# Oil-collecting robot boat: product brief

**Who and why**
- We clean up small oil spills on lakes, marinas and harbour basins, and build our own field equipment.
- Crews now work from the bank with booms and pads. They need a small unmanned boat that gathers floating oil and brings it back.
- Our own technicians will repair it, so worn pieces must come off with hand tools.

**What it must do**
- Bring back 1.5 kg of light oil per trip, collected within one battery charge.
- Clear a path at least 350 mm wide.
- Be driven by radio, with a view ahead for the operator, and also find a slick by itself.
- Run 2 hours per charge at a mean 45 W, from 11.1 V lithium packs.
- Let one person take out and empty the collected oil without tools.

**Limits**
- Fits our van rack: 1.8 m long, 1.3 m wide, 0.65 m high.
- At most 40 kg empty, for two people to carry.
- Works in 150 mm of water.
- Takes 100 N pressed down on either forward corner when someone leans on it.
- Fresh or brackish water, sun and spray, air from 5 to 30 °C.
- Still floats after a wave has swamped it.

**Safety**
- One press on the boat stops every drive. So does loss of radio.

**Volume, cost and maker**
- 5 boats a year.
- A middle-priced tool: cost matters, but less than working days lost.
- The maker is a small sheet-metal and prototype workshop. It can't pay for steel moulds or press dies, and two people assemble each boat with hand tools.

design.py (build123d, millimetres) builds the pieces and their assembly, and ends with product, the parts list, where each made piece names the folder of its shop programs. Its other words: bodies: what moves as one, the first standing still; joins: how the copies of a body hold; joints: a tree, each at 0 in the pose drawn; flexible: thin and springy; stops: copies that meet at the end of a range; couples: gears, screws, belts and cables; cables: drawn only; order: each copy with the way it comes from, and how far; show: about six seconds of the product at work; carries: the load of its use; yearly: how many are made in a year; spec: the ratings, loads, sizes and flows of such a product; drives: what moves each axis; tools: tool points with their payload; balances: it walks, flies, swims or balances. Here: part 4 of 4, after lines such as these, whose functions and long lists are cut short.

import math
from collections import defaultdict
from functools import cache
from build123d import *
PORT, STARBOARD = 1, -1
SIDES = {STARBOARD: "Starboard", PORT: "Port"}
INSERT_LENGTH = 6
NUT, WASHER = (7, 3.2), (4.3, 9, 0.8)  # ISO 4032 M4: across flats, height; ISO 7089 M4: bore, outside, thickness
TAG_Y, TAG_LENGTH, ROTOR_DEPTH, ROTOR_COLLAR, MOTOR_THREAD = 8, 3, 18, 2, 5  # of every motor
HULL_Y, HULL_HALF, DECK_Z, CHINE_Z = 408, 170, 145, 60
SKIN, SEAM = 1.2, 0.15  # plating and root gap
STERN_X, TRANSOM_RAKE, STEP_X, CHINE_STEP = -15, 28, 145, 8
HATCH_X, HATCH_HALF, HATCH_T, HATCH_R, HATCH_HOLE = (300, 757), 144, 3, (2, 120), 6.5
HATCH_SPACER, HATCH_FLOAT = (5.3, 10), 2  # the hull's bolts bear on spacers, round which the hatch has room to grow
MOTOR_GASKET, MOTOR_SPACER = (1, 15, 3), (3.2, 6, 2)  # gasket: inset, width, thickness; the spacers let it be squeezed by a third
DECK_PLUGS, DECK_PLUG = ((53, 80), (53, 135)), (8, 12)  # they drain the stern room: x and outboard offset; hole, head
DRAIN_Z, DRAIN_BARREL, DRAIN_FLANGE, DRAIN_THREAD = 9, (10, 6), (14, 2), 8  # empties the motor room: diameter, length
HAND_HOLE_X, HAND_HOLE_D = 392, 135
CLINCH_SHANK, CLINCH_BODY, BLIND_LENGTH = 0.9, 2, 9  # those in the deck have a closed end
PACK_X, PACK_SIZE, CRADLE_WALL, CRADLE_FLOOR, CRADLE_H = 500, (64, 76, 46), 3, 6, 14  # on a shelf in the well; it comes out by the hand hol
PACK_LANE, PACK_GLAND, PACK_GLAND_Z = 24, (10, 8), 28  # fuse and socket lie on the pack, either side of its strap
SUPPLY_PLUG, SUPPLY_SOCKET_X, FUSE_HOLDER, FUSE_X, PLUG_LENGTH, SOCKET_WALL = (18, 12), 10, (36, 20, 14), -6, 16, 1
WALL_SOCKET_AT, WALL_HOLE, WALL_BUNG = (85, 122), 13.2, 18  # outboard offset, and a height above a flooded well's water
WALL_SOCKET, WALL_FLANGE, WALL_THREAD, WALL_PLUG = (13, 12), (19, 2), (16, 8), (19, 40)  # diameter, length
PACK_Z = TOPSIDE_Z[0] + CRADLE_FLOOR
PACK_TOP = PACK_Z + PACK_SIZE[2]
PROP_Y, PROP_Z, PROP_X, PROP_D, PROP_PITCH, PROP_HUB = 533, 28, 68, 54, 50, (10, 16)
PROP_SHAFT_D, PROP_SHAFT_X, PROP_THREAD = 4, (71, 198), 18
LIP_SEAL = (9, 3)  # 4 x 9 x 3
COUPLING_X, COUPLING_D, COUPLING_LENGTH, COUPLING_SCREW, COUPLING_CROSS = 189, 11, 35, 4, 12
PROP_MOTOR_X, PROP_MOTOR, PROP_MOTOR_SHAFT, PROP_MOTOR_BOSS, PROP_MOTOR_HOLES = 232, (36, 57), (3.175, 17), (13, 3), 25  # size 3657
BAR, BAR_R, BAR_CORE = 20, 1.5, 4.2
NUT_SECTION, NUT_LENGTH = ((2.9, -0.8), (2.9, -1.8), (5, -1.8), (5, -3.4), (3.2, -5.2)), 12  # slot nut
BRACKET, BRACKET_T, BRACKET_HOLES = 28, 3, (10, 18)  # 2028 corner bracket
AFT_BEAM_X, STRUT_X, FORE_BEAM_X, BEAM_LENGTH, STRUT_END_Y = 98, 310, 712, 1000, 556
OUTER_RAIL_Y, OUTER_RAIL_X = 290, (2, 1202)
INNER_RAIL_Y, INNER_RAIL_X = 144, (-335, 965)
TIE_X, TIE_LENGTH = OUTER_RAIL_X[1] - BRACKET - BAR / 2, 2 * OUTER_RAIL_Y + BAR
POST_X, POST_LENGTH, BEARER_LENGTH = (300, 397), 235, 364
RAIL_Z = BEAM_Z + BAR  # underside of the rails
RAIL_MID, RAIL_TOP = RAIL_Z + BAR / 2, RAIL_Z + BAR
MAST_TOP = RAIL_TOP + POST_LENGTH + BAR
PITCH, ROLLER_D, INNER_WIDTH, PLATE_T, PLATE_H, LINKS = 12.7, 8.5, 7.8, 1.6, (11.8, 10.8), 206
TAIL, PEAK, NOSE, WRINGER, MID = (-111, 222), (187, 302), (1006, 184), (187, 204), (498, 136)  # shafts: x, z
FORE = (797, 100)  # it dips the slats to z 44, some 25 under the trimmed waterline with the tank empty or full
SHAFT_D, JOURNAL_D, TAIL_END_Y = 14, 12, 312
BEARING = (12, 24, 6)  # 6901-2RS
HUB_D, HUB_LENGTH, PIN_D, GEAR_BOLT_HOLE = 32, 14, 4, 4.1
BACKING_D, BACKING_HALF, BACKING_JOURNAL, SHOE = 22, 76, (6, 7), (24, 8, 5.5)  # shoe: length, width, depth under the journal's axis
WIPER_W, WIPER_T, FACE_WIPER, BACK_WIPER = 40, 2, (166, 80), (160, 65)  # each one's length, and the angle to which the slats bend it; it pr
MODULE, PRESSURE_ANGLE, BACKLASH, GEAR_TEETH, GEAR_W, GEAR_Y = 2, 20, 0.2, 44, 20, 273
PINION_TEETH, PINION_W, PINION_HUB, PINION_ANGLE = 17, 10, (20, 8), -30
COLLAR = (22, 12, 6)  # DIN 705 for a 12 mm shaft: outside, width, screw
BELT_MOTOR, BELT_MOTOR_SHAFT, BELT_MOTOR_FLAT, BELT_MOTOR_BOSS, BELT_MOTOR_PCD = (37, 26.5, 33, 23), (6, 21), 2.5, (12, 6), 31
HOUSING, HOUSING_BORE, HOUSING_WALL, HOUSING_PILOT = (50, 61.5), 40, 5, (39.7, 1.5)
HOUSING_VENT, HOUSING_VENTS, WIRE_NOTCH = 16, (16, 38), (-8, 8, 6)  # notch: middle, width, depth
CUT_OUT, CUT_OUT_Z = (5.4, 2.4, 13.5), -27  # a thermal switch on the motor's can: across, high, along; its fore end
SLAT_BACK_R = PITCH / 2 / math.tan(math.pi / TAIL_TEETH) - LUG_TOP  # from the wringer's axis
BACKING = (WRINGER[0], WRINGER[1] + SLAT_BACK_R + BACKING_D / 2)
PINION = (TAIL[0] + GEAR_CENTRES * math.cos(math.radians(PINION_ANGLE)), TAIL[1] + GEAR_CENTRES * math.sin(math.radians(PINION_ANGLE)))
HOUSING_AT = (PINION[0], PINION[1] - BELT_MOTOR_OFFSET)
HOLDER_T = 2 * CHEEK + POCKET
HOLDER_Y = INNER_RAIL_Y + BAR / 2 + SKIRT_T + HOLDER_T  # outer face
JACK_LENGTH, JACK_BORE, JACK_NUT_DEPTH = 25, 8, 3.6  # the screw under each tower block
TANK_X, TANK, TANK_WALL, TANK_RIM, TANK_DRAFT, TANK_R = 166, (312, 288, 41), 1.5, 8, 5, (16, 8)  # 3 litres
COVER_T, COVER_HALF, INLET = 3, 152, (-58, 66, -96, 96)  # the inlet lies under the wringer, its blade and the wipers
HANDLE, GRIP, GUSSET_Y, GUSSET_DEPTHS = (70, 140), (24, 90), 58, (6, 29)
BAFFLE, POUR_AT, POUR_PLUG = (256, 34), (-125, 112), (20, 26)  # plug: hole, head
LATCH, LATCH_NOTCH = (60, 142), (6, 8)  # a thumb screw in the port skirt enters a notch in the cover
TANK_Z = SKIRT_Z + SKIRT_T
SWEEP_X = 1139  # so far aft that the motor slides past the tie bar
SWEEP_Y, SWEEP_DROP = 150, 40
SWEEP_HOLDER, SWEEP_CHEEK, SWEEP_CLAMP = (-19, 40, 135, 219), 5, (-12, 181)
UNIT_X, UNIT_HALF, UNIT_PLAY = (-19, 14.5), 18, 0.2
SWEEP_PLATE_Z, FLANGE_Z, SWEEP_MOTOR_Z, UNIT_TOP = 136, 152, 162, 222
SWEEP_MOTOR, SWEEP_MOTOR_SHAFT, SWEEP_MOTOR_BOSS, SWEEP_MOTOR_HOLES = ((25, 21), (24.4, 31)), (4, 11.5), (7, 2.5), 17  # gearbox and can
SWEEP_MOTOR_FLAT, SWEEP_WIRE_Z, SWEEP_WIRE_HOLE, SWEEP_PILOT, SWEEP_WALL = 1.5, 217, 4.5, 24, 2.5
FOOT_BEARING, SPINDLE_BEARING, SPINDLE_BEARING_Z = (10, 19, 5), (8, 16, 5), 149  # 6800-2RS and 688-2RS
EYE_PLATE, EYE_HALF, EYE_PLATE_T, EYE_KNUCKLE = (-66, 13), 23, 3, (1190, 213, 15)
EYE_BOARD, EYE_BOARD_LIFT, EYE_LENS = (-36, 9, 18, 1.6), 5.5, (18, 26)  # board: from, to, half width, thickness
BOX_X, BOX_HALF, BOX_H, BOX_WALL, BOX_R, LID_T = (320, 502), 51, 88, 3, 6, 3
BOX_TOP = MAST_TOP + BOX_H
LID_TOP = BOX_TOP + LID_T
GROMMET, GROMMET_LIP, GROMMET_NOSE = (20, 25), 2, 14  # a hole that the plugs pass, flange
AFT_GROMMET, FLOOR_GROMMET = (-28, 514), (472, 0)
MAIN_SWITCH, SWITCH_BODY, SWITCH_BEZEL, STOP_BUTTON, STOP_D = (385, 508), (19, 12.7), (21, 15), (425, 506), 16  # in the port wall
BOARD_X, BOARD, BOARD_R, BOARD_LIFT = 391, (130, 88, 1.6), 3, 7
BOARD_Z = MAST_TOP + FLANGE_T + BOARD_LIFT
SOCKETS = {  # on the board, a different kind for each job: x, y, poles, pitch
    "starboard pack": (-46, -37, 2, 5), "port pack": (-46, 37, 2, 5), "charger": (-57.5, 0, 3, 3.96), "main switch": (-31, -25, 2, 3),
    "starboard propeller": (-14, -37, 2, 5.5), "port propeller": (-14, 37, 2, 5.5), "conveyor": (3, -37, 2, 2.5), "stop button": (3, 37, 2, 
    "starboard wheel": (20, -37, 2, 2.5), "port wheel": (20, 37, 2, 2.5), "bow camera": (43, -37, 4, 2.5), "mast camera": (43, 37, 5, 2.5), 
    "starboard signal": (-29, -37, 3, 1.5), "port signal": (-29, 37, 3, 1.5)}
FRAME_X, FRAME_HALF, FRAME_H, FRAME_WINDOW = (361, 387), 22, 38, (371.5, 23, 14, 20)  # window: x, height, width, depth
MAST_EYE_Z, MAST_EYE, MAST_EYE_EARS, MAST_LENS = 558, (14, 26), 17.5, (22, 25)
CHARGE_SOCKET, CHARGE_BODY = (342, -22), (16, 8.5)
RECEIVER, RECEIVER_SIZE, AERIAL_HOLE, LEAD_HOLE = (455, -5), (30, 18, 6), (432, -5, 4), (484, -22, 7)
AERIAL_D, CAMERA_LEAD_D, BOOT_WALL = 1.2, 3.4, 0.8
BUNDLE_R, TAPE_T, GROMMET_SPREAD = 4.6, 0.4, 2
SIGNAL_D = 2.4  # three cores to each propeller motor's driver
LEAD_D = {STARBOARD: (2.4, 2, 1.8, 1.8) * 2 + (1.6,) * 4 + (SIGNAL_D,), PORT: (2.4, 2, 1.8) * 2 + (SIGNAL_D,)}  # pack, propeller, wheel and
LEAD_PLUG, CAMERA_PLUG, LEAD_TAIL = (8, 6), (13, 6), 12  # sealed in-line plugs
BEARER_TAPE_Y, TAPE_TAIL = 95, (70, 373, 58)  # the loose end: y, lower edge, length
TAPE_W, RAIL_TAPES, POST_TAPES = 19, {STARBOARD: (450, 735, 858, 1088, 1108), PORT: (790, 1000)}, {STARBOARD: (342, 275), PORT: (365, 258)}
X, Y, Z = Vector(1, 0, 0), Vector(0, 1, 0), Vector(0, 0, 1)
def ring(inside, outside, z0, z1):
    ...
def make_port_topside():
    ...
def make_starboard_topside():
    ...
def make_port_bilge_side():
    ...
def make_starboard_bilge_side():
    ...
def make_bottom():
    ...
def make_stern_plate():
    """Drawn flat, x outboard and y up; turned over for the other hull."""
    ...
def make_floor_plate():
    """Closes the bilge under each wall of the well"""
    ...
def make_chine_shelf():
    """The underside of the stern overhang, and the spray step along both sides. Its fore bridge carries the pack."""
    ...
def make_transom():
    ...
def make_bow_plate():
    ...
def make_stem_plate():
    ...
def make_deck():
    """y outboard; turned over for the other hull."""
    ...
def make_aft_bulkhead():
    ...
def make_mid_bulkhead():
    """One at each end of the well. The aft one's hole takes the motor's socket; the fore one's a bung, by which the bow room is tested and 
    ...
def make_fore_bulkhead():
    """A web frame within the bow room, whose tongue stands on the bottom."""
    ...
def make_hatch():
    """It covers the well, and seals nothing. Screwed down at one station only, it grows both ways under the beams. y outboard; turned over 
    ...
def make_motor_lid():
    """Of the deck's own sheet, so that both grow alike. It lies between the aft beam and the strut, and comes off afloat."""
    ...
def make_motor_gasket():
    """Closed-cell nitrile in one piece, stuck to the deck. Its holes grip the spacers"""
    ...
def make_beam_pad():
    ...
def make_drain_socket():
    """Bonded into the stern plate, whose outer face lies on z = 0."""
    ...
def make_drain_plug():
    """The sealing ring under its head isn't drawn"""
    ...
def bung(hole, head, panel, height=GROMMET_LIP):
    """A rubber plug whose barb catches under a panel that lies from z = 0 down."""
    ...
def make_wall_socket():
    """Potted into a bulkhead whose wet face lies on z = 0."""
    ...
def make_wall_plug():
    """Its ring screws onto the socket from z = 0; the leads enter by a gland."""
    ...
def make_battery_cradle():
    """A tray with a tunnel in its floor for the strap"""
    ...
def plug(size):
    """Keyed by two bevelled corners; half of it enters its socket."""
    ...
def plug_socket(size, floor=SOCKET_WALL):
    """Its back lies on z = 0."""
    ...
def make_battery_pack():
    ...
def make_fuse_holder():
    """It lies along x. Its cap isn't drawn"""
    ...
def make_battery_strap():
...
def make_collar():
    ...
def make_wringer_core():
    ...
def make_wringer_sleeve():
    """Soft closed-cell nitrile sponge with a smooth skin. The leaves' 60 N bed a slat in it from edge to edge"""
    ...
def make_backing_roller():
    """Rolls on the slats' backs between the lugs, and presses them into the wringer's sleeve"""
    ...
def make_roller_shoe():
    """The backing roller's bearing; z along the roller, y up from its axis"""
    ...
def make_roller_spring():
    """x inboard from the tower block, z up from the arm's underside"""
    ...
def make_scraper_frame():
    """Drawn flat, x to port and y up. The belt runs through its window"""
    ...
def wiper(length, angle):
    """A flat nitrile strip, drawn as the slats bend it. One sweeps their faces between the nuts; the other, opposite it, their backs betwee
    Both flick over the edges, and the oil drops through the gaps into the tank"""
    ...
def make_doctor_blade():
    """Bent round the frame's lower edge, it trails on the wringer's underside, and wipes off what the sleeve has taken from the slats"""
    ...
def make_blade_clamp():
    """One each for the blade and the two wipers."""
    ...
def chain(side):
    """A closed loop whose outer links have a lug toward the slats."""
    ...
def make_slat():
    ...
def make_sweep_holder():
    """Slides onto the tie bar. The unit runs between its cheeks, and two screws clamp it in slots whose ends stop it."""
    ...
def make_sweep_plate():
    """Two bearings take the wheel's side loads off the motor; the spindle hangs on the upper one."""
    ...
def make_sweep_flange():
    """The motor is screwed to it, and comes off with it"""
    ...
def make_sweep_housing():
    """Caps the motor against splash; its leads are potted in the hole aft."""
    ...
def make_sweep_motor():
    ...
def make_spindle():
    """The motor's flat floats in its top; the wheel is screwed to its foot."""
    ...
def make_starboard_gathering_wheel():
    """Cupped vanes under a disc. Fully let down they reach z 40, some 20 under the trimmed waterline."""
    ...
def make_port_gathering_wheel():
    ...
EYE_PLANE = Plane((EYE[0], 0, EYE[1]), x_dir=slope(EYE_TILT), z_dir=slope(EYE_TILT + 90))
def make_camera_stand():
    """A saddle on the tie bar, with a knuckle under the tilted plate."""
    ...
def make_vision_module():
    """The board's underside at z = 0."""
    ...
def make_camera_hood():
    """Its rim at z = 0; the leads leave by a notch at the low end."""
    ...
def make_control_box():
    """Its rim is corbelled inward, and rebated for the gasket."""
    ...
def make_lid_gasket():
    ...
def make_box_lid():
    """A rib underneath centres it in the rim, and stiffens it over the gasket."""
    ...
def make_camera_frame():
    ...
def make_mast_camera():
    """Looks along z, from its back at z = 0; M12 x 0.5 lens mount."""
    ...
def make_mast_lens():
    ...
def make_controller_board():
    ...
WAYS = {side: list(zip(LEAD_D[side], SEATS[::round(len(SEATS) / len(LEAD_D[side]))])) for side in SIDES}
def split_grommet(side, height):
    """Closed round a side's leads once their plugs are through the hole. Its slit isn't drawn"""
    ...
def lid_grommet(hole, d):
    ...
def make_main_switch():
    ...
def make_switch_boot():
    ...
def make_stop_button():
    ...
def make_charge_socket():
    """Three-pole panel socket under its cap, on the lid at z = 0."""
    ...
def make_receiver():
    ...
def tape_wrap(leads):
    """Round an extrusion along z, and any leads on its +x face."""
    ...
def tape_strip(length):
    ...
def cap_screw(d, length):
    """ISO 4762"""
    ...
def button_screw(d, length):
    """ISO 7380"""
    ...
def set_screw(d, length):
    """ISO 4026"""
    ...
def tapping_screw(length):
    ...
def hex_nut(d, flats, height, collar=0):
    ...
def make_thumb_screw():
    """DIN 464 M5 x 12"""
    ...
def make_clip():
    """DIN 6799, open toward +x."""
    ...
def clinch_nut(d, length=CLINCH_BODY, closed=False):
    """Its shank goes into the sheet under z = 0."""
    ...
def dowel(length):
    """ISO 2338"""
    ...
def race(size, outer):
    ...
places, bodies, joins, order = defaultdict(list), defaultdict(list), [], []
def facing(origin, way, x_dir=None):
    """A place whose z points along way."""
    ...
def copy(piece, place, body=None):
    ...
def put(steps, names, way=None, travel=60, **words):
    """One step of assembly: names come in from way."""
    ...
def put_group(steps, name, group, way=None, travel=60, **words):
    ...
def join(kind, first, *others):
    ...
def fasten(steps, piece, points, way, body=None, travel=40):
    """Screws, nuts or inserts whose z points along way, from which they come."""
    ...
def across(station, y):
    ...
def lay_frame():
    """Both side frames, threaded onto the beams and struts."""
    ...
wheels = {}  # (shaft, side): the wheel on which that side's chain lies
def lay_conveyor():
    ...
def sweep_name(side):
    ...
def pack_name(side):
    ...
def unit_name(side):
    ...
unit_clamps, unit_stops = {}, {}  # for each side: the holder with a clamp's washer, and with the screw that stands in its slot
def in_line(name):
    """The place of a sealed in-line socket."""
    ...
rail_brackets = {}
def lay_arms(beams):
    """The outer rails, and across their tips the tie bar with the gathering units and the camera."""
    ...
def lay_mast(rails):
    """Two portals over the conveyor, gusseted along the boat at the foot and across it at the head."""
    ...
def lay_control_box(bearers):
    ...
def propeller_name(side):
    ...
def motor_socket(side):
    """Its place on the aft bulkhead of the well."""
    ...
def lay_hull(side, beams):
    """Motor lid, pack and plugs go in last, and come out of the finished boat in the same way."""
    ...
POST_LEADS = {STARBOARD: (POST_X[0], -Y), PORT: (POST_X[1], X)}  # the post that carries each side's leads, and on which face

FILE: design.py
def lay_tank():
    """A drawer between the skirts, latched by a thumb screw."""
    steps, lid, origin = [], [], Vector(TANK_X, 0, TANK_Z)
    cover = put(lid, copy("Tank cover", Pos(origin + Z * TANK[2])))
    join("weld", cover, *put(lid, [copy("Tank baffle", facing(origin + X * x, X, Y)) for x in (INLET[0] - COVER_T, INLET[1])], -Z))
    tank = put(steps, copy("Oil tank", Pos(origin)))
    put_group(steps, "tank cover", lid, Z)
    gussets = put(steps, [copy("Tank gusset", facing(origin + (-TANK[0] / 2, side * GUSSET_Y + COVER_T / 2, 0), -Y, X)) for side in SIDES], -Z)
    join("weld", tank, cover, *gussets)
    join("weld", cover, *gussets)
    join("snap", cover, put(steps, copy("Pour plug", Pos(origin + (*POUR_AT, TANK[2] + COVER_T))), Z, 15))
    put_group(order, "tank", steps, -X, 700)
    join("rests", tank, *[f"{hand} skirt-1" for hand in SIDES.values()])
    fasten(order, "Thumb screw", [across(LATCH, HOLDER_Y - HOLDER_T + 2)], Y, travel=20)


def lay_tape(rails, posts, bearers):
    head, (y, low, _) = MAST_TOP - BAR / 2, TAPE_TAIL
    join("glue", bearers[POST_X[0]], *put(order, [copy("Tape band", facing((POST_X[0], side * BEARER_TAPE_Y, head), Y, X)) for side in SIDES], in_place="wound"))
    join("glue", bearers[POST_X[1]], put(order, copy("Tape tail", facing((POST_X[1] + BAR / 2, y, low), X, Z)), X, 10))
    brow, out = Vector(FORE_BEAM_X, -OUTER_RAIL_Y - BAR / 2 - BRACKET_T - 1, RAIL_Z + BRACKET), (Z - Y).normalized()
    join("glue", rail_brackets[FORE_BEAM_X, STARBOARD], put(order, copy("Tape strip", facing(brow, out, -Y - Z)), out, 10))
    for side, (x, face) in POST_LEADS.items():
        join("glue", rails[side], *put(order, [copy("Tape wrap", facing((at, side * OUTER_RAIL_Y, RAIL_MID), X, Z)) for at in RAIL_TAPES[side]], in_place="wound"))
        join("glue", posts[x, side], *put(order, [copy("Tape wrap", facing((x, side * INNER_RAIL_Y, z), Z, face)) for z in POST_TAPES[side]], in_place="wound"))


conveyor_rails, cross_beams = lay_frame()
lay_conveyor()
outer_rails = lay_arms(cross_beams)
mast_bearers, mast_posts = lay_mast(conveyor_rails)
lay_control_box(mast_bearers)
for boat_side in SIDES:
    lay_hull(boat_side, cross_beams)
lay_tank()
lay_tape(outer_rails, mast_posts, mast_bearers)


# ================================================================ leads
def lead(d, colour, points, body="frame", carried=0):
    """points: places, or (place, direction) where the direction is fixed. The last carried of them move with body."""
    points = [p if isinstance(p, tuple) and len(p) == 2 else (p, None) for p in points]
    spots = [Vector(spot) for spot, _ in points]
    legs = [(b - a).normalized() for a, b in zip(spots, spots[1:])]
    ways = [(before + after if way is None else Vector(way)).normalized() for (_, way), before, after in zip(points, legs[:1] + legs, legs + legs[-1:])]
    on = ["frame"] * (len(spots) - carried) + [body] * carried
    return {"d": d, "finish": f"{colour} plastic", "through": [[name, [round(v, 1) for v in spot], [round(v, 3) for v in way]] for name, spot, way in zip(on, spots, ways)]}


def bundled(way, seat):
    """The way of one lead within a bundle, which is spread where it starts, at its grommet."""
    out, up = [], Y
    for k, (_, spot, ahead) in enumerate(lead(0, "", way)["through"]):
        ahead, place = Vector(ahead), seat * (GROMMET_SPREAD if k < 2 else 1)
        up = (up - ahead * up.dot(ahead)).normalized()
        out.append((Vector(spot) + up * place.X + ahead.cross(up) * place.Y, ahead))
    return out


def socket(name, pole):
    """From a pole of a socket on the board, straight up."""
    x, y, poles, pitch = SOCKETS[name]
    foot = Vector(BOARD_X + x + (pole - (poles - 1) / 2) * pitch, y, BOARD_Z + BOARD[2])
    return [(foot, Z), (foot + Z * 20, Z)]


def trunk(side):
    """From inside the box down a post to the outer rail."""
    x, face = POST_LEADS[side]
    post = Vector(x, side * INNER_RAIL_Y) + face * (BAR / 2 + BUNDLE_R)
    if side == STARBOARD:
        eye = Vector(BOX_X[0], *AFT_GROMMET)
        return [(eye + X * 9, -X), (eye - X * 6, -X), (292, -42, 513), (276, -85, 484), (276, -132, 446), (277, -158, 405), (post + Z * 362, -Z), (post + Z * 255, -Z), (304, -172, 222), (312, -205, 201)]
    eye = Vector(*FLOOR_GROMMET, MAST_TOP)
    return [(eye + Z * 30, -Z), (eye - Z * (GROMMET_NOSE + 1), -Z), (466, 26, 416), (440, 100, 424), (418, 140, 406), (post + Z * 378, -Z), (post + Z * 246, -Z), (414, 170, 218), (416, 212, 208)]


def into_hull(side):
    x = {STARBOARD: 352, PORT: 414}[side]
    return [(x, side * 285, 204), (HAND_HOLE_X - 4, side * 352, 180), (HAND_HOLE_X, side * 382, 130)]


def to_bow(side):
    x, z = {STARBOARD: 345, PORT: 430}[side], RAIL_TOP + BUNDLE_R
    return [(x, side * 262, 199), ((x + 70, side * OUTER_RAIL_Y, z), X), ((1120, side * OUTER_RAIL_Y, z), X), (1146, side * 274, 214)]


def in_line_pole(name, shift):
    """A pole's ends: where the harness enters the plug, and where the unit's lead leaves the socket."""
    place = in_line(name)
    way = -place.z_axis.direction
    at = lambda z: ((place * Pos(shift, 0, z)).position, way)
    return [at(LEAD_TAIL + PLUG_LENGTH + 8), at(LEAD_TAIL + PLUG_LENGTH)], [at(0), at(-5)]


def well_loop(side, off):
    """The leads hang in a drip loop, and rise to their plugs in the well."""
    return Vector(HAND_HOLE_X, side * (HULL_Y + 20), 80 + off * 2)


POLES = ("black", "red")
WET_END, DRY_END = WALL_FLANGE[1] + WALL_PLUG[1], WALL_SOCKET[1]  # from a bulkhead's face to where the leads leave plug and socket


def pack_leads(side, pole, off, run):
    """From the socket's back to the pack's gland; the red lead passes through the fuse on its way."""
    d, colour, (harness, tail) = LEAD_D[side][0], POLES[pole], in_line_pole(pack_name(side), off * 4)
    run(colour, pack_name(side), pole, into_hull(side), [Vector(HAND_HOLE_X + 30, side * (HULL_Y - 10), 92 - off * 2), *harness])
    middle = Vector(PACK_X, side * HULL_Y, PACK_TOP + FUSE_HOLDER[2] / 2)
    gland = Vector(PACK_X - PACK_SIZE[0] / 2 - PACK_GLAND[1], middle.Y + PACK_LANE + off * d / 2, PACK_Z + PACK_GLAND_Z)
    to_gland = [(gland + (-14, 0, 12), -Z), (gland, X)]
    if colour == "black":
        return [lead(d, colour, [*tail, (middle + (26, -8, 0), Y), (middle + (12, 5, 0), -X), (middle + (-32, 8, 0), -X), *to_gland])]
    fore, aft = (middle + (FUSE_X + way * FUSE_HOLDER[0] / 2, PACK_LANE, 0) for way in (1, -1))
    return [lead(d, colour, [*tail, (middle + (36, 0, 0), Y), (fore + X * 4, -X), (fore, -X)]), lead(d, colour, [(aft, -X), (aft - X * 16, -X), *to_gland])]


def propeller_lead(side, pole, off, run):
    """The supply pair goes to the motor's tags; the signal cable, with off 0, between them."""
    d, colour, plug, tag_length = (LEAD_D[side][1], POLES[pole], "propeller", TAG_LENGTH) if off else (SIGNAL_D, "red", "signal", 0)
    motor = motor_socket(side) + Z * (off * 2.2)
    run(colour, f"{SIDES[side].lower()} {plug}", pole, into_hull(side), [well_loop(side, off), (motor + X * (WET_END + 20), -X), (motor + X * WET_END, -X)])
    tag = Vector(PROP_MOTOR_X + PROP_MOTOR[1] + tag_length, side * PROP_Y, PROP_Z - off * TAG_Y)
    aft = PROP_MOTOR_X + PROP_MOTOR[1] + TAG_LENGTH
    return lead(d, colour, [(motor - X * DRY_END, -X), (motor + (-DRY_END - 16, side * 6, -22), -Z), ((aft - 2, side * (505 + off * 2.2), 62), (0.5, 0, -1)),
                            ((aft + 9, tag.Y - side * 12, tag.Z + 6), (0, side, -0.8)), (tag, -X)])


def wheel_leads(side, pole, off, run):
    """From its socket, with slack for the unit's drop. The orange lead passes through the thermal cut-out on its way to the tag."""
    d, colour, (harness, tail) = LEAD_D[side][2], ("red", "orange")[pole], in_line_pole(sweep_name(side), side * off * 1.2)
    run(colour, sweep_name(side), pole, to_bow(side), harness)
    eye = Vector(SWEEP_X + UNIT_X[0], side * SWEEP_Y + off * 1.1, SWEEP_WIRE_Z)
    tag = Vector(SWEEP_X, side * SWEEP_Y + off * TAG_Y, SWEEP_WIRE_Z)
    slack = [eye + (26, side * 34, 12), eye + (-12, side * 26, 10), eye + (-22, side * 8, 0)]
    way_in, unit = [*tail, *slack, (eye - X * 8, X), (eye + X * 8, X)], unit_name(side)
    if off < 0:
        return [lead(d, colour, [*way_in, (tag, (1, off * 0.6, 0))], unit, 3)]
    groove = lambda x, z: Vector(SWEEP_X + x, side * SWEEP_Y + (SWEEP_MOTOR[1][0] + CUT_OUT[1]) / 2, z)
    switch, bend = SWEEP_MOTOR_Z - CUT_OUT_Z + CUT_OUT[2], SWEEP_WIRE_Z - 4
    return [lead(d, colour, [*way_in, (tag + (-3, 0, 1), Y), (groove(-2, bend), -Z), (groove(-1.2, switch), -Z)], unit, 5),
            lead(d, colour, [(groove(1.2, switch), Z), (groove(1.2, bend), Z), (tag, -Y)], unit, 3)]


def conveyor_leads(pole, off, run):
    """The upper lead passes through the thermal cut-out on its way to the tag."""
    d, (harness, tail) = LEAD_D[STARBOARD][3], in_line_pole("conveyor", off * 1.2)
    run("red", "conveyor", pole, [(296, -236, 182), ((240, -240, RAIL_Z + 6), -X), ((AFT_BEAM_X - 20, -226, RAIL_Z + 6), -X)], harness)
    inside = lambda x, y, z: across(HOUSING_AT, -HOLDER_Y) + (x, -z, y)  # in the housing's frame
    back, can = HOUSING[1] - HOUSING_WALL - BELT_MOTOR[1] - BELT_MOTOR[3], BELT_MOTOR[2] / 2 + CUT_OUT[1] / 2
    notch = inside(HOUSING[0] / 2, WIRE_NOTCH[0] + off * 1.2, WIRE_NOTCH[2] - 2)
    way_in, tag = [tail[0], (notch + X * 2, -X), (notch - X * 8, -X)], inside(-off * 1.4, off * TAG_Y, back - TAG_LENGTH / 2)
    if off < 0:
        return [lead(d, "red", [*way_in, (tag, -X)])]
    switch = lambda x: inside(x, can, HOUSING[1] - HOUSING_WALL + CUT_OUT_Z - CUT_OUT[2])
    return [lead(d, "red", [*way_in, (inside(8, 14, 4), (-0.3, 0, 1)), (switch(1.2), -Y)]), lead(d, "red", [(switch(-1.2), Y), (inside(-8, 14, 4), -Z), (tag, X)])]


def camera_lead(pole, run):
    colour, shift = ("red", "#8a1c1c")[pole % 2], (pole - 1.5) * 1.7
    harness, tail = in_line_pole("bow camera", shift)
    run(colour, "bow camera", pole, to_bow(STARBOARD) + [((1152, -222, 228), Y), ((TIE_X, -SWEEP_Y, 230), Y)], harness)
    inlet = lambda x, z: (EYE_PLANE.from_local_coords((x, shift, EYE_PLATE_T + z)), EYE_PLANE.x_dir)
    return lead(LEAD_D[STARBOARD][-2], colour, [*tail, (1132 + shift, -34, 208), inlet(EYE_PLATE[0] - 12, 2.5), inlet(EYE_PLATE[0] + 8, 2.5), inlet(EYE_BOARD[0], EYE_BOARD_LIFT + 0.8)])


def box_leads():
    """What goes to the lid has a loop of 120 to spare, so that the lid can be laid aside."""
    out = []
    for pole, off in enumerate(SIDES):
        out.append(lead(2, "red", socket("main switch", pole) + [((MAIN_SWITCH[0] + off * 3.5, 16, MAIN_SWITCH[1]), Y), ((MAIN_SWITCH[0] + off * 3.5, BOX_HALF - 17.1, MAIN_SWITCH[1]), Y)]))
        out.append(lead(1.6, "yellow", socket("stop button", pole) + [(408 + off * 2, 10, 494), ((STOP_BUTTON[0] + off * 3.75, BOX_HALF - 30, STOP_BUTTON[1]), Y)]))
    for pole, colour in enumerate(("red", "black", "red")):
        loop = [Vector(x, y, z + 2.2 * pole) for x, y, z in ((365, 4, 492), (420, -8, 492), (420, -32, 496), (368, -30, 500))]
        out.append(lead(2, colour, socket("charger", pole) + loop + [((CHARGE_SOCKET[0] + (pole - 1) * 4, CHARGE_SOCKET[1], LID_TOP - 10), Z)]))
    hole = Vector(*LEAD_HOLE[:2], BOX_TOP)
    loop = [(470, 30, 488), (470, 0, 486), (430, -14, 484), (434, -38, 490), (470, -34, 498)]
    out.append(lead(CAMERA_LEAD_D, "red", socket("mast camera", 2) + loop + [(hole - Z * 12, Z), (hole + Z * 6, Z), (hole + (-21, 0, 22), -X), (420, -24, 546),
                                                                             ((FRAME_X[1] + 9, -MAST_EYE[1] / 2, MAST_EYE_Z - 8), (-0.6, 0.8, 0))]))  # four cores and a screen
    loop = [(430, 8, 488), (384, 4, 504), (384, -16, 512), (440, -10, 508)]
    out.append(lead(2.6, "black", socket("receiver", 1) + loop + [((RECEIVER[0] + 8, RECEIVER[1], BOX_TOP - RECEIVER_SIZE[2]), Z)]))  # three cores
    hole = Vector(*AERIAL_HOLE[:2], BOX_TOP)
    out.append(lead(AERIAL_D, "#5a2a24", [((RECEIVER[0] - RECEIVER_SIZE[0] / 2, RECEIVER[1], BOX_TOP - 5), (-1, 0, -0.6)), (hole - Z * 3, Z), (hole + Z * 6, Z), hole + (12, -3, 22), hole + (62, -15, 42)]))
    return out


def leads():
    out = []
    for side in SIDES:
        ways = iter(WAYS[side])

        def run(colour, plug, pole, way, end):
            d, seat = next(ways)
            out.append(lead(d, colour, socket(plug, pole) + bundled(trunk(side) + way, seat) + end))

        for pole, off in enumerate(SIDES):
            out.extend([*pack_leads(side, pole, off, run), propeller_lead(side, pole, off, run), *wheel_leads(side, pole, off, run)])
            if side == STARBOARD:
                out.extend(conveyor_leads(pole, off, run))
        if side == STARBOARD:
            out.extend([camera_lead(pole, run) for pole in range(4)])
        out.append(propeller_lead(side, 1, 0, run))
    return out + box_leads()


def copies(piece, shape):
    return [place * shape for place in places[piece]]


if __name__ == "__main__":
    assembly = Compound(children=[
        *copies("Bottom", make_bottom()),  # Bottom
        *copies("Stern plate", make_stern_plate()),  # Stern plate
        *copies("Floor plate", make_floor_plate()),  # Floor plate
        *copies("Starboard bilge side", make_starboard_bilge_side()),  # Starboard bilge side
        *copies("Port bilge side", make_port_bilge_side()),  # Port bilge side
        *copies("Chine shelf", make_chine_shelf()),  # Chine shelf
        *copies("Aft bulkhead", make_aft_bulkhead()),  # Aft bulkhead
        *copies("Mid bulkhead", make_mid_bulkhead()),  # Mid bulkhead
        *copies("Fore bulkhead", make_fore_bulkhead()),  # Fore bulkhead
        *copies("Starboard topside", make_starboard_topside()),  # Starboard topside
        *copies("Port topside", make_port_topside()),  # Port topside
        *copies("Transom", make_transom()),  # Transom
        *copies("Bow plate", make_bow_plate()),  # Bow plate
        *copies("Stem plate", make_stem_plate()),  # Stem plate
        *copies("Deck", make_deck()),  # Deck
        *copies("Deck plug", bung(*DECK_PLUG, SKIN)),  # Deck plug
        *copies("Bulkhead plug", bung(WALL_HOLE, WALL_BUNG, SKIN)),  # Bulkhead plug
        *copies("Drain socket", make_drain_socket()),  # Drain socket
        *copies("Drain plug", make_drain_plug()),  # Drain plug
        *copies("Hatch", make_hatch()),  # Hatch
        *copies("Hatch spacer", ring(*HATCH_SPACER, 0, HATCH_T)),  # Hatch spacer
        *copies("Motor lid", make_motor_lid()),  # Motor lid
        *copies("Motor gasket", make_motor_gasket()),  # Motor gasket
        *copies("Lid spacer", ring(*MOTOR_SPACER[:2], 0, MOTOR_SPACER[2])),  # Lid spacer
        *copies("Lid screw", button_screw(3, 8)),  # Lid screw
        *copies("Beam pad", make_beam_pad()),  # Beam pad
        *copies("Battery cradle", make_battery_cradle()),  # Battery cradle
        *copies("Battery pack", make_battery_pack()),  # Battery pack
        *copies("Battery strap", make_battery_strap()),  # Battery strap
        *copies("Fuse holder", make_fuse_holder()),  # Fuse holder
        *copies("Supply socket", plug_socket(SUPPLY_PLUG, LEAD_TAIL)),  # Supply socket
        *copies("Supply plug", plug(SUPPLY_PLUG)),  # Supply plug
        *copies("Motor socket", make_wall_socket()),  # Motor socket
        *copies("Motor plug", make_wall_plug()),  # Motor plug
        *copies("Motor bed", make_motor_bed()),  # Motor bed
        *copies("Starboard motor mount", make_starboard_motor_mount()),  # Starboard motor mount
        *copies("Port motor mount", make_port_motor_mount()),  # Port motor mount
        *copies("Propeller motor", make_propeller_motor()),  # Propeller motor
        *copies("Propeller motor shaft", motor_rotor(*PROP_MOTOR_SHAFT)),  # Propeller motor shaft
        *copies("Coupling", make_coupling()),  # Coupling
        *copies("Stern tube", make_stern_tube()),  # Stern tube
        *copies("Tube chock", make_tube_chock()),  # Tube chock
        *copies("Tube bush", make_tube_bush()),  # Tube bush
        *copies("Lip seal", ring(PROP_SHAFT_D, LIP_SEAL[0], 0, LIP_SEAL[1])),  # Lip seal
        *copies("Propeller shaft", make_propeller_shaft()),  # Propeller shaft
        *copies("Starboard propeller", propeller(STARBOARD)),  # Starboard propeller
        *copies("Port propeller", propeller(PORT)),  # Port propeller
        *copies("Cross beam", make_cross_beam()),  # Cross beam
        *copies("Strut", make_strut()),  # Strut
        *copies("Conveyor rail", make_conveyor_rail()),  # Conveyor rail
        *copies("Outer rail", make_outer_rail()),  # Outer rail
        *copies("Tie bar", make_tie_bar()),  # Tie bar
        *copies("Post", make_post()),  # Post
        *copies("Bearer", make_bearer()),  # Bearer
        *copies("Corner bracket", make_corner_bracket()),  # Corner bracket
        *copies("Slot nut", make_slot_nut()),  # Slot nut
        *copies("Starboard skirt", make_starboard_skirt()),  # Starboard skirt
        *copies("Port skirt", make_port_skirt()),  # Port skirt
        *copies("Oil tank", make_oil_tank()),  # Oil tank
        *copies("Tank cover", make_tank_cover()),  # Tank cover
        *copies("Tank baffle", make_tank_baffle()),  # Tank baffle
        *copies("Tank gusset", make_tank_gusset()),  # Tank gusset
        *copies("Pour plug", bung(*POUR_PLUG, COVER_T)),  # Pour plug
        *copies("Thumb screw", make_thumb_screw()),  # Thumb screw
        *copies("Starboard tail holder", make_starboard_tail_holder()),  # Starboard tail holder
        *copies("Port tail holder", make_port_tail_holder()),  # Port tail holder
        *copies("Tower", make_tower()),  # Tower
        *copies("Mid holder", make_mid_holder()),  # Mid holder
        *copies("Fore holder", make_fore_holder()),  # Fore holder
        *copies("Starboard nose holder", make_starboard_nose_holder()),  # Starboard nose holder
        *copies("Port nose holder", make_port_nose_holder()),  # Port nose holder
        *copies("Starboard tail block", make_starboard_tail_block()),  # Starboard tail block
        *copies("Port tail block", make_port_tail_block()),  # Port tail block
        *copies("Starboard tower block", make_starboard_tower_block()),  # Starboard tower block
        *copies("Port tower block", make_port_tower_block()),  # Port tower block
        *copies("Idler block", make_idler_block()),  # Idler block
        *copies("Fore block", make_fore_block()),  # Fore block
        *copies("Starboard nose block", make_starboard_nose_block()),  # Starboard nose block
        *copies("Port nose block", make_port_nose_block()),  # Port nose block
        *copies("Tail shaft", make_tail_shaft()),  # Tail shaft
        *copies("Idler shaft", make_idler_shaft()),  # Idler shaft
        *copies("Bearing inner", race(BEARING, outer=False)),  # Bearing inner
        *copies("Bearing outer", race(BEARING, outer=True)),  # Bearing outer
        *copies("Tail sprocket", make_tail_sprocket()),  # Tail sprocket
        *copies("Nose sprocket", make_nose_sprocket()),  # Nose sprocket
        *copies("Chain wheel", make_chain_wheel()),  # Chain wheel
        *copies("Wringer core", make_wringer_core()),  # Wringer core
        *copies("Wringer sleeve", make_wringer_sleeve()),  # Wringer sleeve
        *copies("Backing roller", make_backing_roller()),  # Backing roller
        *copies("Roller shoe", make_roller_shoe()),  # Roller shoe
        *copies("Roller spring", make_roller_spring()),  # Roller spring
        *copies("Scraper frame", make_scraper_frame()),  # Scraper frame
        *copies("Face wiper", wiper(*FACE_WIPER)),  # Face wiper
        *copies("Back wiper", wiper(*BACK_WIPER)),  # Back wiper
        *copies("Doctor blade", make_doctor_blade()),  # Doctor blade
        *copies("Blade clamp", make_blade_clamp()),  # Blade clamp
        *copies("Drive gear", make_drive_gear()),  # Drive gear
        *copies("Collar", make_collar()),  # Collar
        *copies("Pinion", make_pinion()),  # Pinion
        *copies("Motor housing", make_motor_housing()),  # Motor housing
        *copies("Gear guard", make_gear_guard()),  # Gear guard
        *copies("Conveyor motor", make_conveyor_motor()),  # Conveyor motor
        *copies("Conveyor motor shaft", motor_rotor(*BELT_MOTOR_SHAFT, BELT_MOTOR_FLAT, BELT_MOTOR_BOSS[1])),  # Conveyor motor shaft
        *copies("Thermal cut-out", make_cut_out(BELT_MOTOR[2])),  # Thermal cut-out
        *copies("Starboard chain", chain(STARBOARD)),  # Starboard chain
        *copies("Port chain", chain(PORT)),  # Port chain
        *copies("Slat", make_slat()),  # Slat
        *copies("Sweep holder", make_sweep_holder()),  # Sweep holder
        *copies("Sweep plate", make_sweep_plate()),  # Sweep plate
        *copies("Sweep flange", make_sweep_flange()),  # Sweep flange
        *copies("Sweep housing", make_sweep_housing()),  # Sweep housing
        *copies("Sweep motor", make_sweep_motor()),  # Sweep motor
        *copies("Sweep motor shaft", motor_rotor(*SWEEP_MOTOR_SHAFT, SWEEP_MOTOR_FLAT, SWEEP_MOTOR_BOSS[1])),  # Sweep motor shaft
        *copies("Sweep cut-out", make_cut_out(SWEEP_MOTOR[1][0])),  # Sweep cut-out
        *copies("Spindle", make_spindle()),  # Spindle
        *copies("Spindle bearing inner", race(SPINDLE_BEARING, outer=False)),  # Spindle bearing inner
        *copies("Spindle bearing outer", race(SPINDLE_BEARING, outer=True)),  # Spindle bearing outer
        *copies("Foot bearing inner", race(FOOT_BEARING, outer=False)),  # Foot bearing inner
        *copies("Foot bearing outer", race(FOOT_BEARING, outer=True)),  # Foot bearing outer
        *copies("Clip 6", make_clip()),  # Clip 6
        *copies("Starboard gathering wheel", make_starboard_gathering_wheel()),  # Starboard gathering wheel
        *copies("Port gathering wheel", make_port_gathering_wheel()),  # Port gathering wheel
        *copies("Camera stand", make_camera_stand()),  # Camera stand
        *copies("Vision module", make_vision_module()),  # Vision module
        *copies("Camera hood", make_camera_hood()),  # Camera hood
        *copies("Control box", make_control_box()),  # Control box
        *copies("Box lid", make_box_lid()),  # Box lid
        *copies("Lid gasket", make_lid_gasket()),  # Lid gasket
        *copies("Controller board", make_controller_board()),  # Controller board
        *copies("Grommet", split_grommet(STARBOARD, GROMMET_LIP)),  # Grommet
        *copies("Floor grommet", split_grommet(PORT, GROMMET_NOSE)),  # Floor grommet

        *copies("Aerial grommet", lid_grommet(AERIAL_HOLE, AERIAL_D)),  # Aerial grommet
        *copies("Lead grommet", lid_grommet(LEAD_HOLE, CAMERA_LEAD_D)),  # Lead grommet
        *copies("Main switch", make_main_switch()),  # Main switch
        *copies("Switch boot", make_switch_boot()),  # Switch boot
        *copies("Stop button", make_stop_button()),  # Stop button
        *copies("Stop button nut", hex_nut(STOP_D, 19, 3)),  # Stop button nut
        *copies("Camera frame", make_camera_frame()),  # Camera frame
        *copies("Mast camera", make_mast_camera()),  # Mast camera
        *copies("Mast lens", make_mast_lens()),  # Mast lens
        *copies("Charge socket", make_charge_socket()),  # Charge socket
        *copies("Receiver", make_receiver()),  # Receiver
        *copies("Lead socket", plug_socket(LEAD_PLUG, LEAD_TAIL)),  # Lead socket
        *copies("Lead plug", plug(LEAD_PLUG)),  # Lead plug
        *copies("Camera socket", plug_socket(CAMERA_PLUG, LEAD_TAIL)),  # Camera socket
        *copies("Camera plug", plug(CAMERA_PLUG)),  # Camera plug
        *copies("Tape wrap", tape_wrap(leads=True)),  # Tape wrap
        *copies("Tape band", tape_wrap(leads=False)),  # Tape band
        *copies("Tape tail", tape_strip(TAPE_TAIL[2])),  # Tape tail
        *copies("Tape strip", tape_strip(math.sqrt(2) * (BRACKET - BRACKET_T - 1))),  # Tape strip
        *copies("Screw M4x6", cap_screw(4, 6)),  # Screw M4x6
        *copies("Screw M4x12", cap_screw(4, 12)),  # Screw M4x12
        *copies("Screw M4x25", cap_screw(4, JACK_LENGTH)),  # Screw M4x25
        *copies("Screw M4x40", cap_screw(4, 40)),  # Screw M4x40
        *copies("Screw M5x8", cap_screw(5, 8)),  # Screw M5x8
        *copies("Screw M5x10", cap_screw(5, 10)),  # Screw M5x10
        *copies("Screw M5x12", cap_screw(5, 12)),  # Screw M5x12
        *copies("Button screw M3x6", button_screw(3, 6)),  # Button screw M3x6
        *copies("Button screw M3x8", button_screw(3, 8)),  # Button screw M3x8
        *copies("Button screw M4x8", button_screw(4, 8)),  # Button screw M4x8
        *copies("Button screw M4x12", button_screw(4, 12)),  # Button screw M4x12
        *copies("Button screw M5x8", button_screw(5, 8)),  # Button screw M5x8
        *copies("Button screw M5x10", button_screw(5, 10)),  # Button screw M5x10
        *copies("Button screw M5x25", button_screw(5, 25)),  # Button screw M5x25
        *copies("Button screw M5x45", button_screw(5, 45)),  # Button screw M5x45
        *copies("Set screw M3x4", set_screw(3, 4)),  # Set screw M3x4
        *copies("Set screw M4x6", set_screw(4, 6)),  # Set screw M4x6
        *copies("Set screw M4x8", set_screw(4, 8)),  # Set screw M4x8
        *copies("Set screw M6x6", set_screw(6, 6)),  # Set screw M6x6
        *copies("Tapping screw 9.5", tapping_screw(9.5)),  # Tapping screw 9.5
        *copies("Tapping screw 19", tapping_screw(19)),  # Tapping screw 19
        *copies("Nut M4", hex_nut(4, *NUT)),  # Nut M4
        *copies("Washer M4", ring(*WASHER[:2], 0, WASHER[2])),  # Washer M4
        *copies("Lock nut M4", hex_nut(4, *NUT, 5)),  # Lock nut M4
        *copies("Lock nut M5", hex_nut(5, 8, 4.7, 6.2)),  # Lock nut M5
        *copies("Clinch nut", clinch_nut(5)),  # Clinch nut
        *copies("Clinch nut M4", clinch_nut(4)),  # Clinch nut M4
        *copies("Blind nut M3", clinch_nut(3, BLIND_LENGTH, closed=True)),  # Blind nut M3
        *copies("Blind nut M5", clinch_nut(5, BLIND_LENGTH, closed=True)),  # Blind nut M5
        *copies("Insert M3", ring(3, 4, -INSERT_LENGTH, 0)),  # Insert M3
        *copies("Insert M4", ring(4, 5, -INSERT_LENGTH, 0)),  # Insert M4
        *copies("Pin 4x32", dowel(HUB_D)),  # Pin 4x32
    ])


# ================================================================ the product
BLUE, RED_LEAD, YELLOW, RED, WHITE, BLACK = "#1668c9 paint", "#6b1a17 paint", "#dcd022 plastic", "#c8322a plastic", "white plastic", "black plastic"
MADE = {
    ("aluminium 5052-H32", BLUE): "Deck, Port topside, Starboard topside, Transom, Bow plate, Stem plate, Chine shelf, Beam pad",
    ("aluminium 5052-H32", RED_LEAD): "Bottom, Stern plate, Port bilge side, Starboard bilge side",
    ("aluminium 5052-H32", "white paint"): "Motor lid",
    ("aluminium 5052-H32", "#14181f paint"): "Aft bulkhead, Mid bulkhead, Fore bulkhead, Floor plate",
    ("aluminium 5052-H32", "#16557e paint"): "Port skirt, Starboard skirt",
    ("aluminium 5052-H32", "aluminium"): "Motor bed, Port motor mount, Starboard motor mount, Scraper frame, Blade clamp",
    ("stainless spring steel 301", "stainless steel"): "Roller spring, Doctor blade",
    ("aluminium 6063-T6", "aluminium"): "Cross beam, Strut, Outer rail, Tie bar, Post, Bearer",
    ("aluminium 6063-T6", "#a3a01e paint"): "Conveyor rail",
    ("aluminium 6061-T6", "black anodised aluminium"): "Stern tube, Pinion",
    ("aluminium 6061-T6", "aluminium"): "Spindle",
    ("aluminium 6061-T6", "#dcd022 paint"): "Motor housing",
    ("stainless steel 316", "stainless steel"): "Tail shaft, Idler shaft, Propeller shaft",
    ("acetal (POM)", WHITE): "Chain wheel, Tube bush, Backing roller",
    ("acetal (POM)", BLACK): "Tail sprocket, Nose sprocket, Drive gear",
    ("PP", WHITE): "Hatch, Slat",
    ("PP", "#16557e plastic"): "Oil tank, Tank cover, Tank baffle, Tank gusset",
    ("foam", "dark grey foam"): "Lid gasket, Motor gasket, Wringer sleeve",
    ("PETG", YELLOW): "Port tail holder, Starboard tail holder, Tower, Mid holder, Fore holder, Port nose holder, Starboard nose holder, Gear guard",
    ("PETG", RED): "Port tail block, Starboard tail block, Port tower block, Starboard tower block, Idler block, Fore block, Port nose block, Starboard nose block",
    ("PETG", "#1c4bb0 plastic"): "Control box, Box lid",
    ("PETG", WHITE): "Wringer core, Camera frame",
    ("PETG", BLACK): "Battery cradle, Tube chock",
    ("PA12", BLACK): "Sweep holder, Sweep plate, Sweep flange, Sweep housing",
    ("PA12", WHITE): "Port gathering wheel, Starboard gathering wheel, Roller shoe",
    ("PA12", "#a8a69e plastic"): "Camera stand, Camera hood",
    ("FR4", "green plastic"): "Controller board",
}
STAINLESS = {
    **{f"Screw {size}": f"ISO4762 {size}" for size in ("M4x6", "M4x12", "M4x25", "M4x40", "M5x8", "M5x10", "M5x12")},
    **{f"Button screw {size}": f"ISO7380 {size}" for size in ("M3x6", "M3x8", "M4x8", "M4x12", "M5x8", "M5x10", "M5x25", "M5x45")},
    **{f"Set screw {size}": f"ISO4026 {size}" for size in ("M3x4", "M4x6", "M4x8", "M6x6")},
    **{f"Tapping screw {length}": f"TAPPING 2.9x{length}" for length in (9.5, 19)},
    **{f"Bearing {part}": "BEARING 6901" for part in ("inner", "outer")},
    **{f"Spindle bearing {part}": "BEARING 688" for part in ("inner", "outer")},
    **{f"Foot bearing {part}": "BEARING 6800" for part in ("inner", "outer")},
    **{f"Lock nut {size}": f"ISO10511 {size}" for size in ("M4", "M5")},
    "Nut M4": "ISO4032 M4", "Washer M4": "ISO7089 M4", "Clinch nut": "CLINCH M5", "Clinch nut M4": "CLINCH M4", "Pin 4x32": "ISO2338 4x32", "Clip 6": "DIN6799 6",
}


def thread(d, pitch, start, end, male=False):
    return {"male": male, "d": d, "pitch": pitch, "from": list(start), "to": list(end)}


def bought(name, material, finish, grams, *threads, **words):
    return {"bought": name, "material": material, "finish": finish, "grams": grams, **({"threads": list(threads)} if threads else {}), **words}


def motor(piece, name, grams, taps):
    threads = [thread(3, 0.5, (x, y, 0), (x, y, -MOTOR_THREAD)) for x, y in taps]
    return {piece: bought(name, "steel DC01", "zinc steel", grams, *threads), f"{piece} shaft": {"bought": name, "material": "stainless steel 420", "finish": "stainless steel"}}


BOUGHT = {
    **motor("Propeller motor", "brushless motor 3657 with built-in driver (speed, direction, pulse output; limits at 3.2 A, cuts out when locked), 12 V, 3600 rpm at 0.05 N m and 2.3 A", 205, PROP_MOTOR_TAPS),
    **motor("Conveyor motor", "spur gear motor 37 mm, offset shaft, 12 V, 168:1, 35 rpm at 1 N m and 0.9 A", 190, BELT_MOTOR_TAPS),
    **motor("Sweep motor", "spur gear motor 25 x 52 mm, 12 V, 45:1, 100 rpm at 0.2 N m and 0.4 A", 88, SWEEP_MOTOR_TAPS),
    **{f"{hand} chain": bought(f"roller chain 08B-1, {LINKS} links with a connecting link, black, corrosion-resistant, a bent lug on each outer link, {hand.lower()} strand", "stainless steel 304", "blackened steel", 1950) for hand in SIDES.values()},
    **{f"{hand} propeller": bought(f"model boat propeller 54 mm, three blades, M4, {turn}", "PA6-GF30", BLACK, 5, thread(4, 0.7, (0, 0, PROP_HUB[1]), (0, 0, 2)))
       for hand, turn in zip(SIDES.values(), ("left hand", "right hand"))},
    "Corner bracket": bought("corner bracket 2028 for 20 series extrusion", "aluminium A380", "#8c8e90 aluminium", 11),
    "Slot nut": bought("slot nut M5 with spring ball for 20 series extrusion", "stainless steel 304", "stainless steel", 2, thread(5, 0.8, (0, 0, NUT_SECTION[0][1]), (0, 0, NUT_SECTION[-1][1]))),
    "Thumb screw": bought("knurled thumb screw DIN 464 M5 x 12", "stainless steel 304", "stainless steel", 16, thread(5, 0.8, (0, 0, 0), (0, 0, -12), male=True)),
    "Collar": bought("shaft collar 12 x 22 x 12", "stainless steel 304", "stainless steel", 24, thread(COLLAR[2], 1, (COLLAR[0] / 2, 0, COLLAR[1] / 2), (JOURNAL_D / 2, 0, COLLAR[1] / 2))),
    "Coupling": bought("double universal joint 11 x 35 for model boats, 3.175 to 4 mm, 0.5 N m", "stainless steel 304", "stainless steel", 19, *[thread(3, 0.5, (COUPLING_D / 2, 0, z), (PROP_SHAFT_D / 2, 0, z)) for z in (COUPLING_SCREW, COUPLING_LENGTH - COUPLING_SCREW)]),
    **{piece: bought(f"oil-resistant squeegee strip {WIPER_W} x {WIPER_T}, sold by the metre; {length} long", "rubber NBR", "black rubber", round(length / 10))
       for piece, (length, _) in (("Face wiper", FACE_WIPER), ("Back wiper", BACK_WIPER))},
    **{piece: bought("bimetal thermal switch, normally closed, opens at 75 C, 2 A", "PBT-GF30", WHITE, 1) for piece in ("Thermal cut-out", "Sweep cut-out")},
    "Lip seal": bought("shaft lip seal 4 x 9 x 3", "rubber NBR", "black rubber", 0.3),
    "Battery pack": bought("waterproof lithium-ion battery pack 3S2P 11.1 V 5.2 Ah in a sealed case, IP67, with flying leads; its own protection board balances it, reads its thermistor and cuts off at 20 A",
                           "ABS", "#1a2f5c plastic", 350),
    "Fuse holder": bought("sealed in-line fuse holder, IP67, with a 10 A mini blade fuse", "PVC", BLACK, 10),
    **{f"Supply {half}": bought(f"sealed in-line {half}, IP67, 2 {contacts}, 20 A", "PA6", BLACK, 6) for half, contacts in (("socket", "sleeves"), ("plug", "pins"))},
    "Motor socket": bought("sealed panel socket 13 mm, IP68, 5 pins, 5 A", "PA6", BLACK, 5, thread(WALL_THREAD[0], 1, (0, 0, WALL_FLANGE[1]), (0, 0, WALL_FLANGE[1] + WALL_THREAD[1]), male=True)),
    "Motor plug": bought("sealed cable plug 13 mm, IP68, 5 sleeves, 5 A", "PA6", BLACK, 9, thread(WALL_THREAD[0], 1, (0, 0, 0), (0, 0, WALL_THREAD[1]))),
    "Drain socket": bought("flanged drain socket M8 for model boats", "aluminium 6061-T6", "black anodised aluminium", 1, thread(DRAIN_THREAD, 1.25, (0, 0, DRAIN_FLANGE[1]), (0, 0, -DRAIN_BARREL[1]))),
    "Drain plug": bought("drain plug M8 with a captive nitrile sealing ring", "aluminium 6061-T6", "black anodised aluminium", 2, thread(DRAIN_THREAD, 1.25, (0, 0, 0), (0, 0, -DRAIN_BARREL[1]), male=True)),
    **{f"Blind nut M{d}": bought(f"closed-end self-clinching nut M{d}", "stainless steel 304", "stainless steel", grams, thread(d, pitch, (0, 0, -CLINCH_SHANK), (0, 0, BLIND_LENGTH - 2)))
       for d, pitch, grams in ((3, 0.5, 0.8), (5, 0.8, 1.5))},
    "Lid screw": {"bought": "ISO7380 M3x8", "material": "stainless steel 304", "finish": "white paint"},
    "Lid spacer": bought("spacer {} x {} x {}".format(*MOTOR_SPACER), "aluminium 6061-T6", "aluminium", 0.1),
    "Hatch spacer": bought("spacer {} x {} x {}".format(*HATCH_SPACER, HATCH_T), "aluminium 6061-T6", "aluminium", 0.5),
    **{f"{kind} {half}": bought(f"sealed in-line {half}, IP67, {poles} poles, 3 A", "PA6", BLACK, poles / 2) for kind, poles in (("Lead", 2), ("Camera", 4)) for half in ("socket", "plug")},
    "Battery strap": bought("hook-and-loop strap 20 mm", "fabric", "black fabric", 4, flexible=True),
    "Vision module": bought("machine-vision camera module with M12 lens, 5 V 0.9 W, serial output", "FR4", BLACK, 20),
    "Mast camera": bought("camera module with video link, 5 V 1 W", "ABS", BLACK, 14, thread(12, 0.5, (0, 0, MAST_EYE[0]), (0, 0, MAST_EYE[0] - 7))),
    "Mast lens": bought("M12 wide-angle lens", "aluminium 6061-T6", "#6f7c78 paint", 14, thread(12, 0.5, (0, 0, 0), (0, 0, -6), male=True)),
    "Receiver": bought("2.4 GHz radio receiver, 5 V 0.2 W, serial output with failsafe", "ABS", BLACK, 6),
    "Charge socket": bought("three-pole panel socket with sealing cap, 10 A", "PA6", "#d9782a plastic", 8),
    "Main switch": {"bought": "SWITCH rocker"},
    "Switch boot": bought("waterproof boot for a 21 x 15 rocker", "PVC", "black rubber", 1),
    "Stop button": bought("latching mushroom stop button 16 mm, IP65, one break contact, 3 A", "PC", "red plastic", 14, thread(STOP_D, 1, (0, 0, 0), (0, 0, -12), male=True)),
    "Stop button nut": bought("panel nut M16 x 1", "PA6", BLACK, 1, thread(STOP_D, 1, (0, 0, 0), (0, 0, 3))),
    "Grommet": bought("split cable grommet for a 20 mm hole, 13 ways", "rubber EPDM", "black rubber", 3),
    "Floor grommet": bought("split cable grommet with a long nose for a 20 mm hole, 7 ways", "rubber EPDM", "black rubber", 7),
    "Aerial grommet": bought(f"sealing grommet {AERIAL_D} mm for a {AERIAL_HOLE[2]} mm hole", "rubber EPDM", "black rubber", 0.2),
    "Lead grommet": bought(f"sealing grommet {CAMERA_LEAD_D} mm for a {LEAD_HOLE[2]} mm hole", "rubber EPDM", "black rubber", 0.4),
    "Deck plug": bought(f"blanking plug for an {DECK_PLUG[0]} mm hole", "rubber NBR", "black rubber", 0.4),
    "Bulkhead plug": bought(f"blanking plug for a {WALL_HOLE:.0f} mm hole", "rubber NBR", "black rubber", 1),
    "Pour plug": bought(f"blanking plug for a {POUR_PLUG[0]} mm hole", "rubber NBR", "black rubber", 3),
    **{f"Tape {kind}": bought("PVC adhesive tape 19 mm", "PVC", "#1747a0 plastic", grams, flexible=True) for kind, grams in (("wrap", 1), ("band", 1), ("tail", 0.5), ("strip", 0.3))},
    "Insert M3": {"bought": f"INSERT M3x{INSERT_LENGTH}"},
    "Insert M4": {"bought": f"INSERT M4x{INSERT_LENGTH}"},
}
IDLERS = {"peak": PEAK, "nose": NOSE, "fore idler": FORE, "mid idler": MID, "wringer": WRINGER}


def hinge(name, at, axis, on="frame"):
    return {"name": name, "type": "hinge", "on": on, "moves": name, "at": list(at), "axis": list(axis)}


def unit_slide(side):
    return {**hinge(unit_name(side), (SWEEP_X, side * SWEEP_Y, SWEEP_CLAMP[1]), Z), "type": "slide", "range": [-SWEEP_DROP, 0], "holds_by": unit_clamps[side]}


def chain_couple(follower, driver, side):
    return {"follows": follower, "drive": driver, "between": [wheels[follower, side], wheels[driver, side]], "belt": f"{SIDES[side]} chain-1", **({"crossed": True} if follower == "wringer" else {})}


def drive(joint, piece, number, rated, peak, rpm):
    return {"joint": joint, "by": [f"{piece}-{number}", f"{piece} shaft-{number}"], "rated": rated, "peak": peak, "speed": 6 * rpm}


def working(belt, wheel, starboard, port, seconds):
    """The top run moves forward and the low run aft; the wheels sweep inward; the propellers drive ahead."""
    turns = {"conveyor": belt, "backing roller": round(belt * SLAT_BACK_R / (BACKING_D / 2)), sweep_name(STARBOARD): wheel, sweep_name(PORT): -wheel, propeller_name(STARBOARD): -starboard, propeller_name(PORT): port}
    return {"move": turns, "seconds": seconds, "steady": True}


product = {
    "name": "Oil recovery catamaran",
    "yearly": 5,
    "balances": True,  # it floats
    "pieces": {
        **{name: {"folder": name.lower().replace(" ", "_"), "material": material, "finish": finish, **({"flexible": True} if name == "Doctor blade" else {})}
           for (material, finish), names in MADE.items() for name in names.split(", ")},
        **{name: {"bought": size, "material": "stainless steel 304", "finish": "stainless steel"} for name, size in STAINLESS.items()},
        **BOUGHT,
    },
    "bodies": {"frame": ["Cross beam-1"], **bodies},
    "joins": joins,
    "joints": [
        hinge("conveyor", across(TAIL, 0), Y),
        hinge("pinion", across(PINION, -GEAR_Y), Y),
        *[hinge(name, across(station, 0), Y) for name, station in IDLERS.items()],
        hinge("backing roller", across(BACKING, 0), Y),  # the slats turn it
        *[unit_slide(side) for side in SIDES],
        *[hinge(sweep_name(side), (SWEEP_X, side * SWEEP_Y, SWEEP_PLATE_Z), Z, unit_name(side)) for side in SIDES],
        *[hinge(propeller_name(side), (STEP_X, side * PROP_Y, PROP_Z), X) for side in SIDES],
    ],
    "stops": [{"joint": unit_name(side), "at": end, "between": unit_stops[side]} for side in SIDES for end in (-SWEEP_DROP, 0)],
    "couples": [
        {"follows": "pinion", "drive": "conveyor", "ratio": -GEAR_TEETH / PINION_TEETH, "between": ["Pinion-1", "Drive gear-1"]},
        chain_couple("nose", "conveyor", PORT),
        chain_couple("fore idler", "nose", STARBOARD),
        *[chain_couple(name, "conveyor", STARBOARD) for name in ("peak", "mid idler", "wringer")],
    ],
    "drives": [  # speeds at the pack's 11.1 V
        drive("conveyor", "Conveyor motor", 1, 2.4, 5, 12),
        *[drive(sweep_name(side), "Sweep motor", k, 0.2, 0.45, 90) for k, side in enumerate(SIDES, 1)],
        *[drive(propeller_name(side), "Propeller motor", k, 0.05, 0.07, 3200) for k, side in enumerate(SIDES, 1)],
    ],
    "tools": [{"on": "Oil tank-1", "at": [TANK_X, 0, TANK_Z + TANK[2] / 2], "payload_kg": 1.5}],
    "carries": [{"on": ["Oil tank-1"], "newtons": 15}],
    # Pack rail: two 11.1 V 5.2 Ah packs, each through a 10 A fuse that lies on it, a sealed 20 A plug, a red and a black 1.5 mm2 lead and an
    #   ideal diode, so that neither feeds the other and either carries the boat; 7 A rated, 10.5 A at peak. The controller reads each pack.
    #   The three-pole charge socket has a line to each pack with a 3 A fuse and a diode, so that its poles are never live; 2 A a pack.
    # Switched rail: under 1 A through a resettable fuse and the main switch, for the 5 V module and the stop button (yellow pair).
    # Motor rail: the pack rail through its own 10 A fuse and the 16 A stop relay, which the controller closes once 47 ohm have charged the capacitors.
    #   The stop button breaks the coil and that charge, and is read by the controller, which then sets every speed to zero.
    #   Propeller motors: a 4 A fuse each; their own drivers limit at 3.2 A (0.07 N m), and the controller sees a fouled propeller by its pulses.
    #     A red and a black 0.75 mm2 lead and a three-core signal cable run down a post to a sealed plug in the well.
    #   Conveyor motor: a DRV8251A limited to 1.9 A; a red 0.5 mm2 pair along the starboard side to a sealed plug on the tail holder.
    #     The controller reads its current, and stops it after 2 s over 1.5 A. A 75 C thermal cut-out on its can lies in one lead as well.
    #   Sweep motors: a DRV8871 each, limited to 0.85 A; a red and an orange 0.5 mm2 lead along each outer rail to a sealed plug on the tie bar.
    #     A 75 C thermal cut-out on each can lies in the orange lead, and switches off a fouled wheel.
    # Logic rail: 5 V 2 A from a step-down module on the switched rail, for the controller, the receiver (three cores), the vision module
    #   (four leads along the starboard rail to a sealed plug on the tie bar) and the mast camera (four cores). No brakes, encoders or fans.
    "cables": leads(),
    "order": order,
    "show": [{"move": {unit_name(side): -SWEEP_DROP for side in SIDES}, "seconds": 1},
             working(80, 540, 1440, 1440, 2), working(160, 1080, 2880, 720, 2), working(240, 1620, 4320, 2160, 2)],
    "spec": {
        "grams": 29000,
        "size": [1564, 1156, 572], "volts": 11.1, "watts": 45, "run_hours": 2,
    },
}
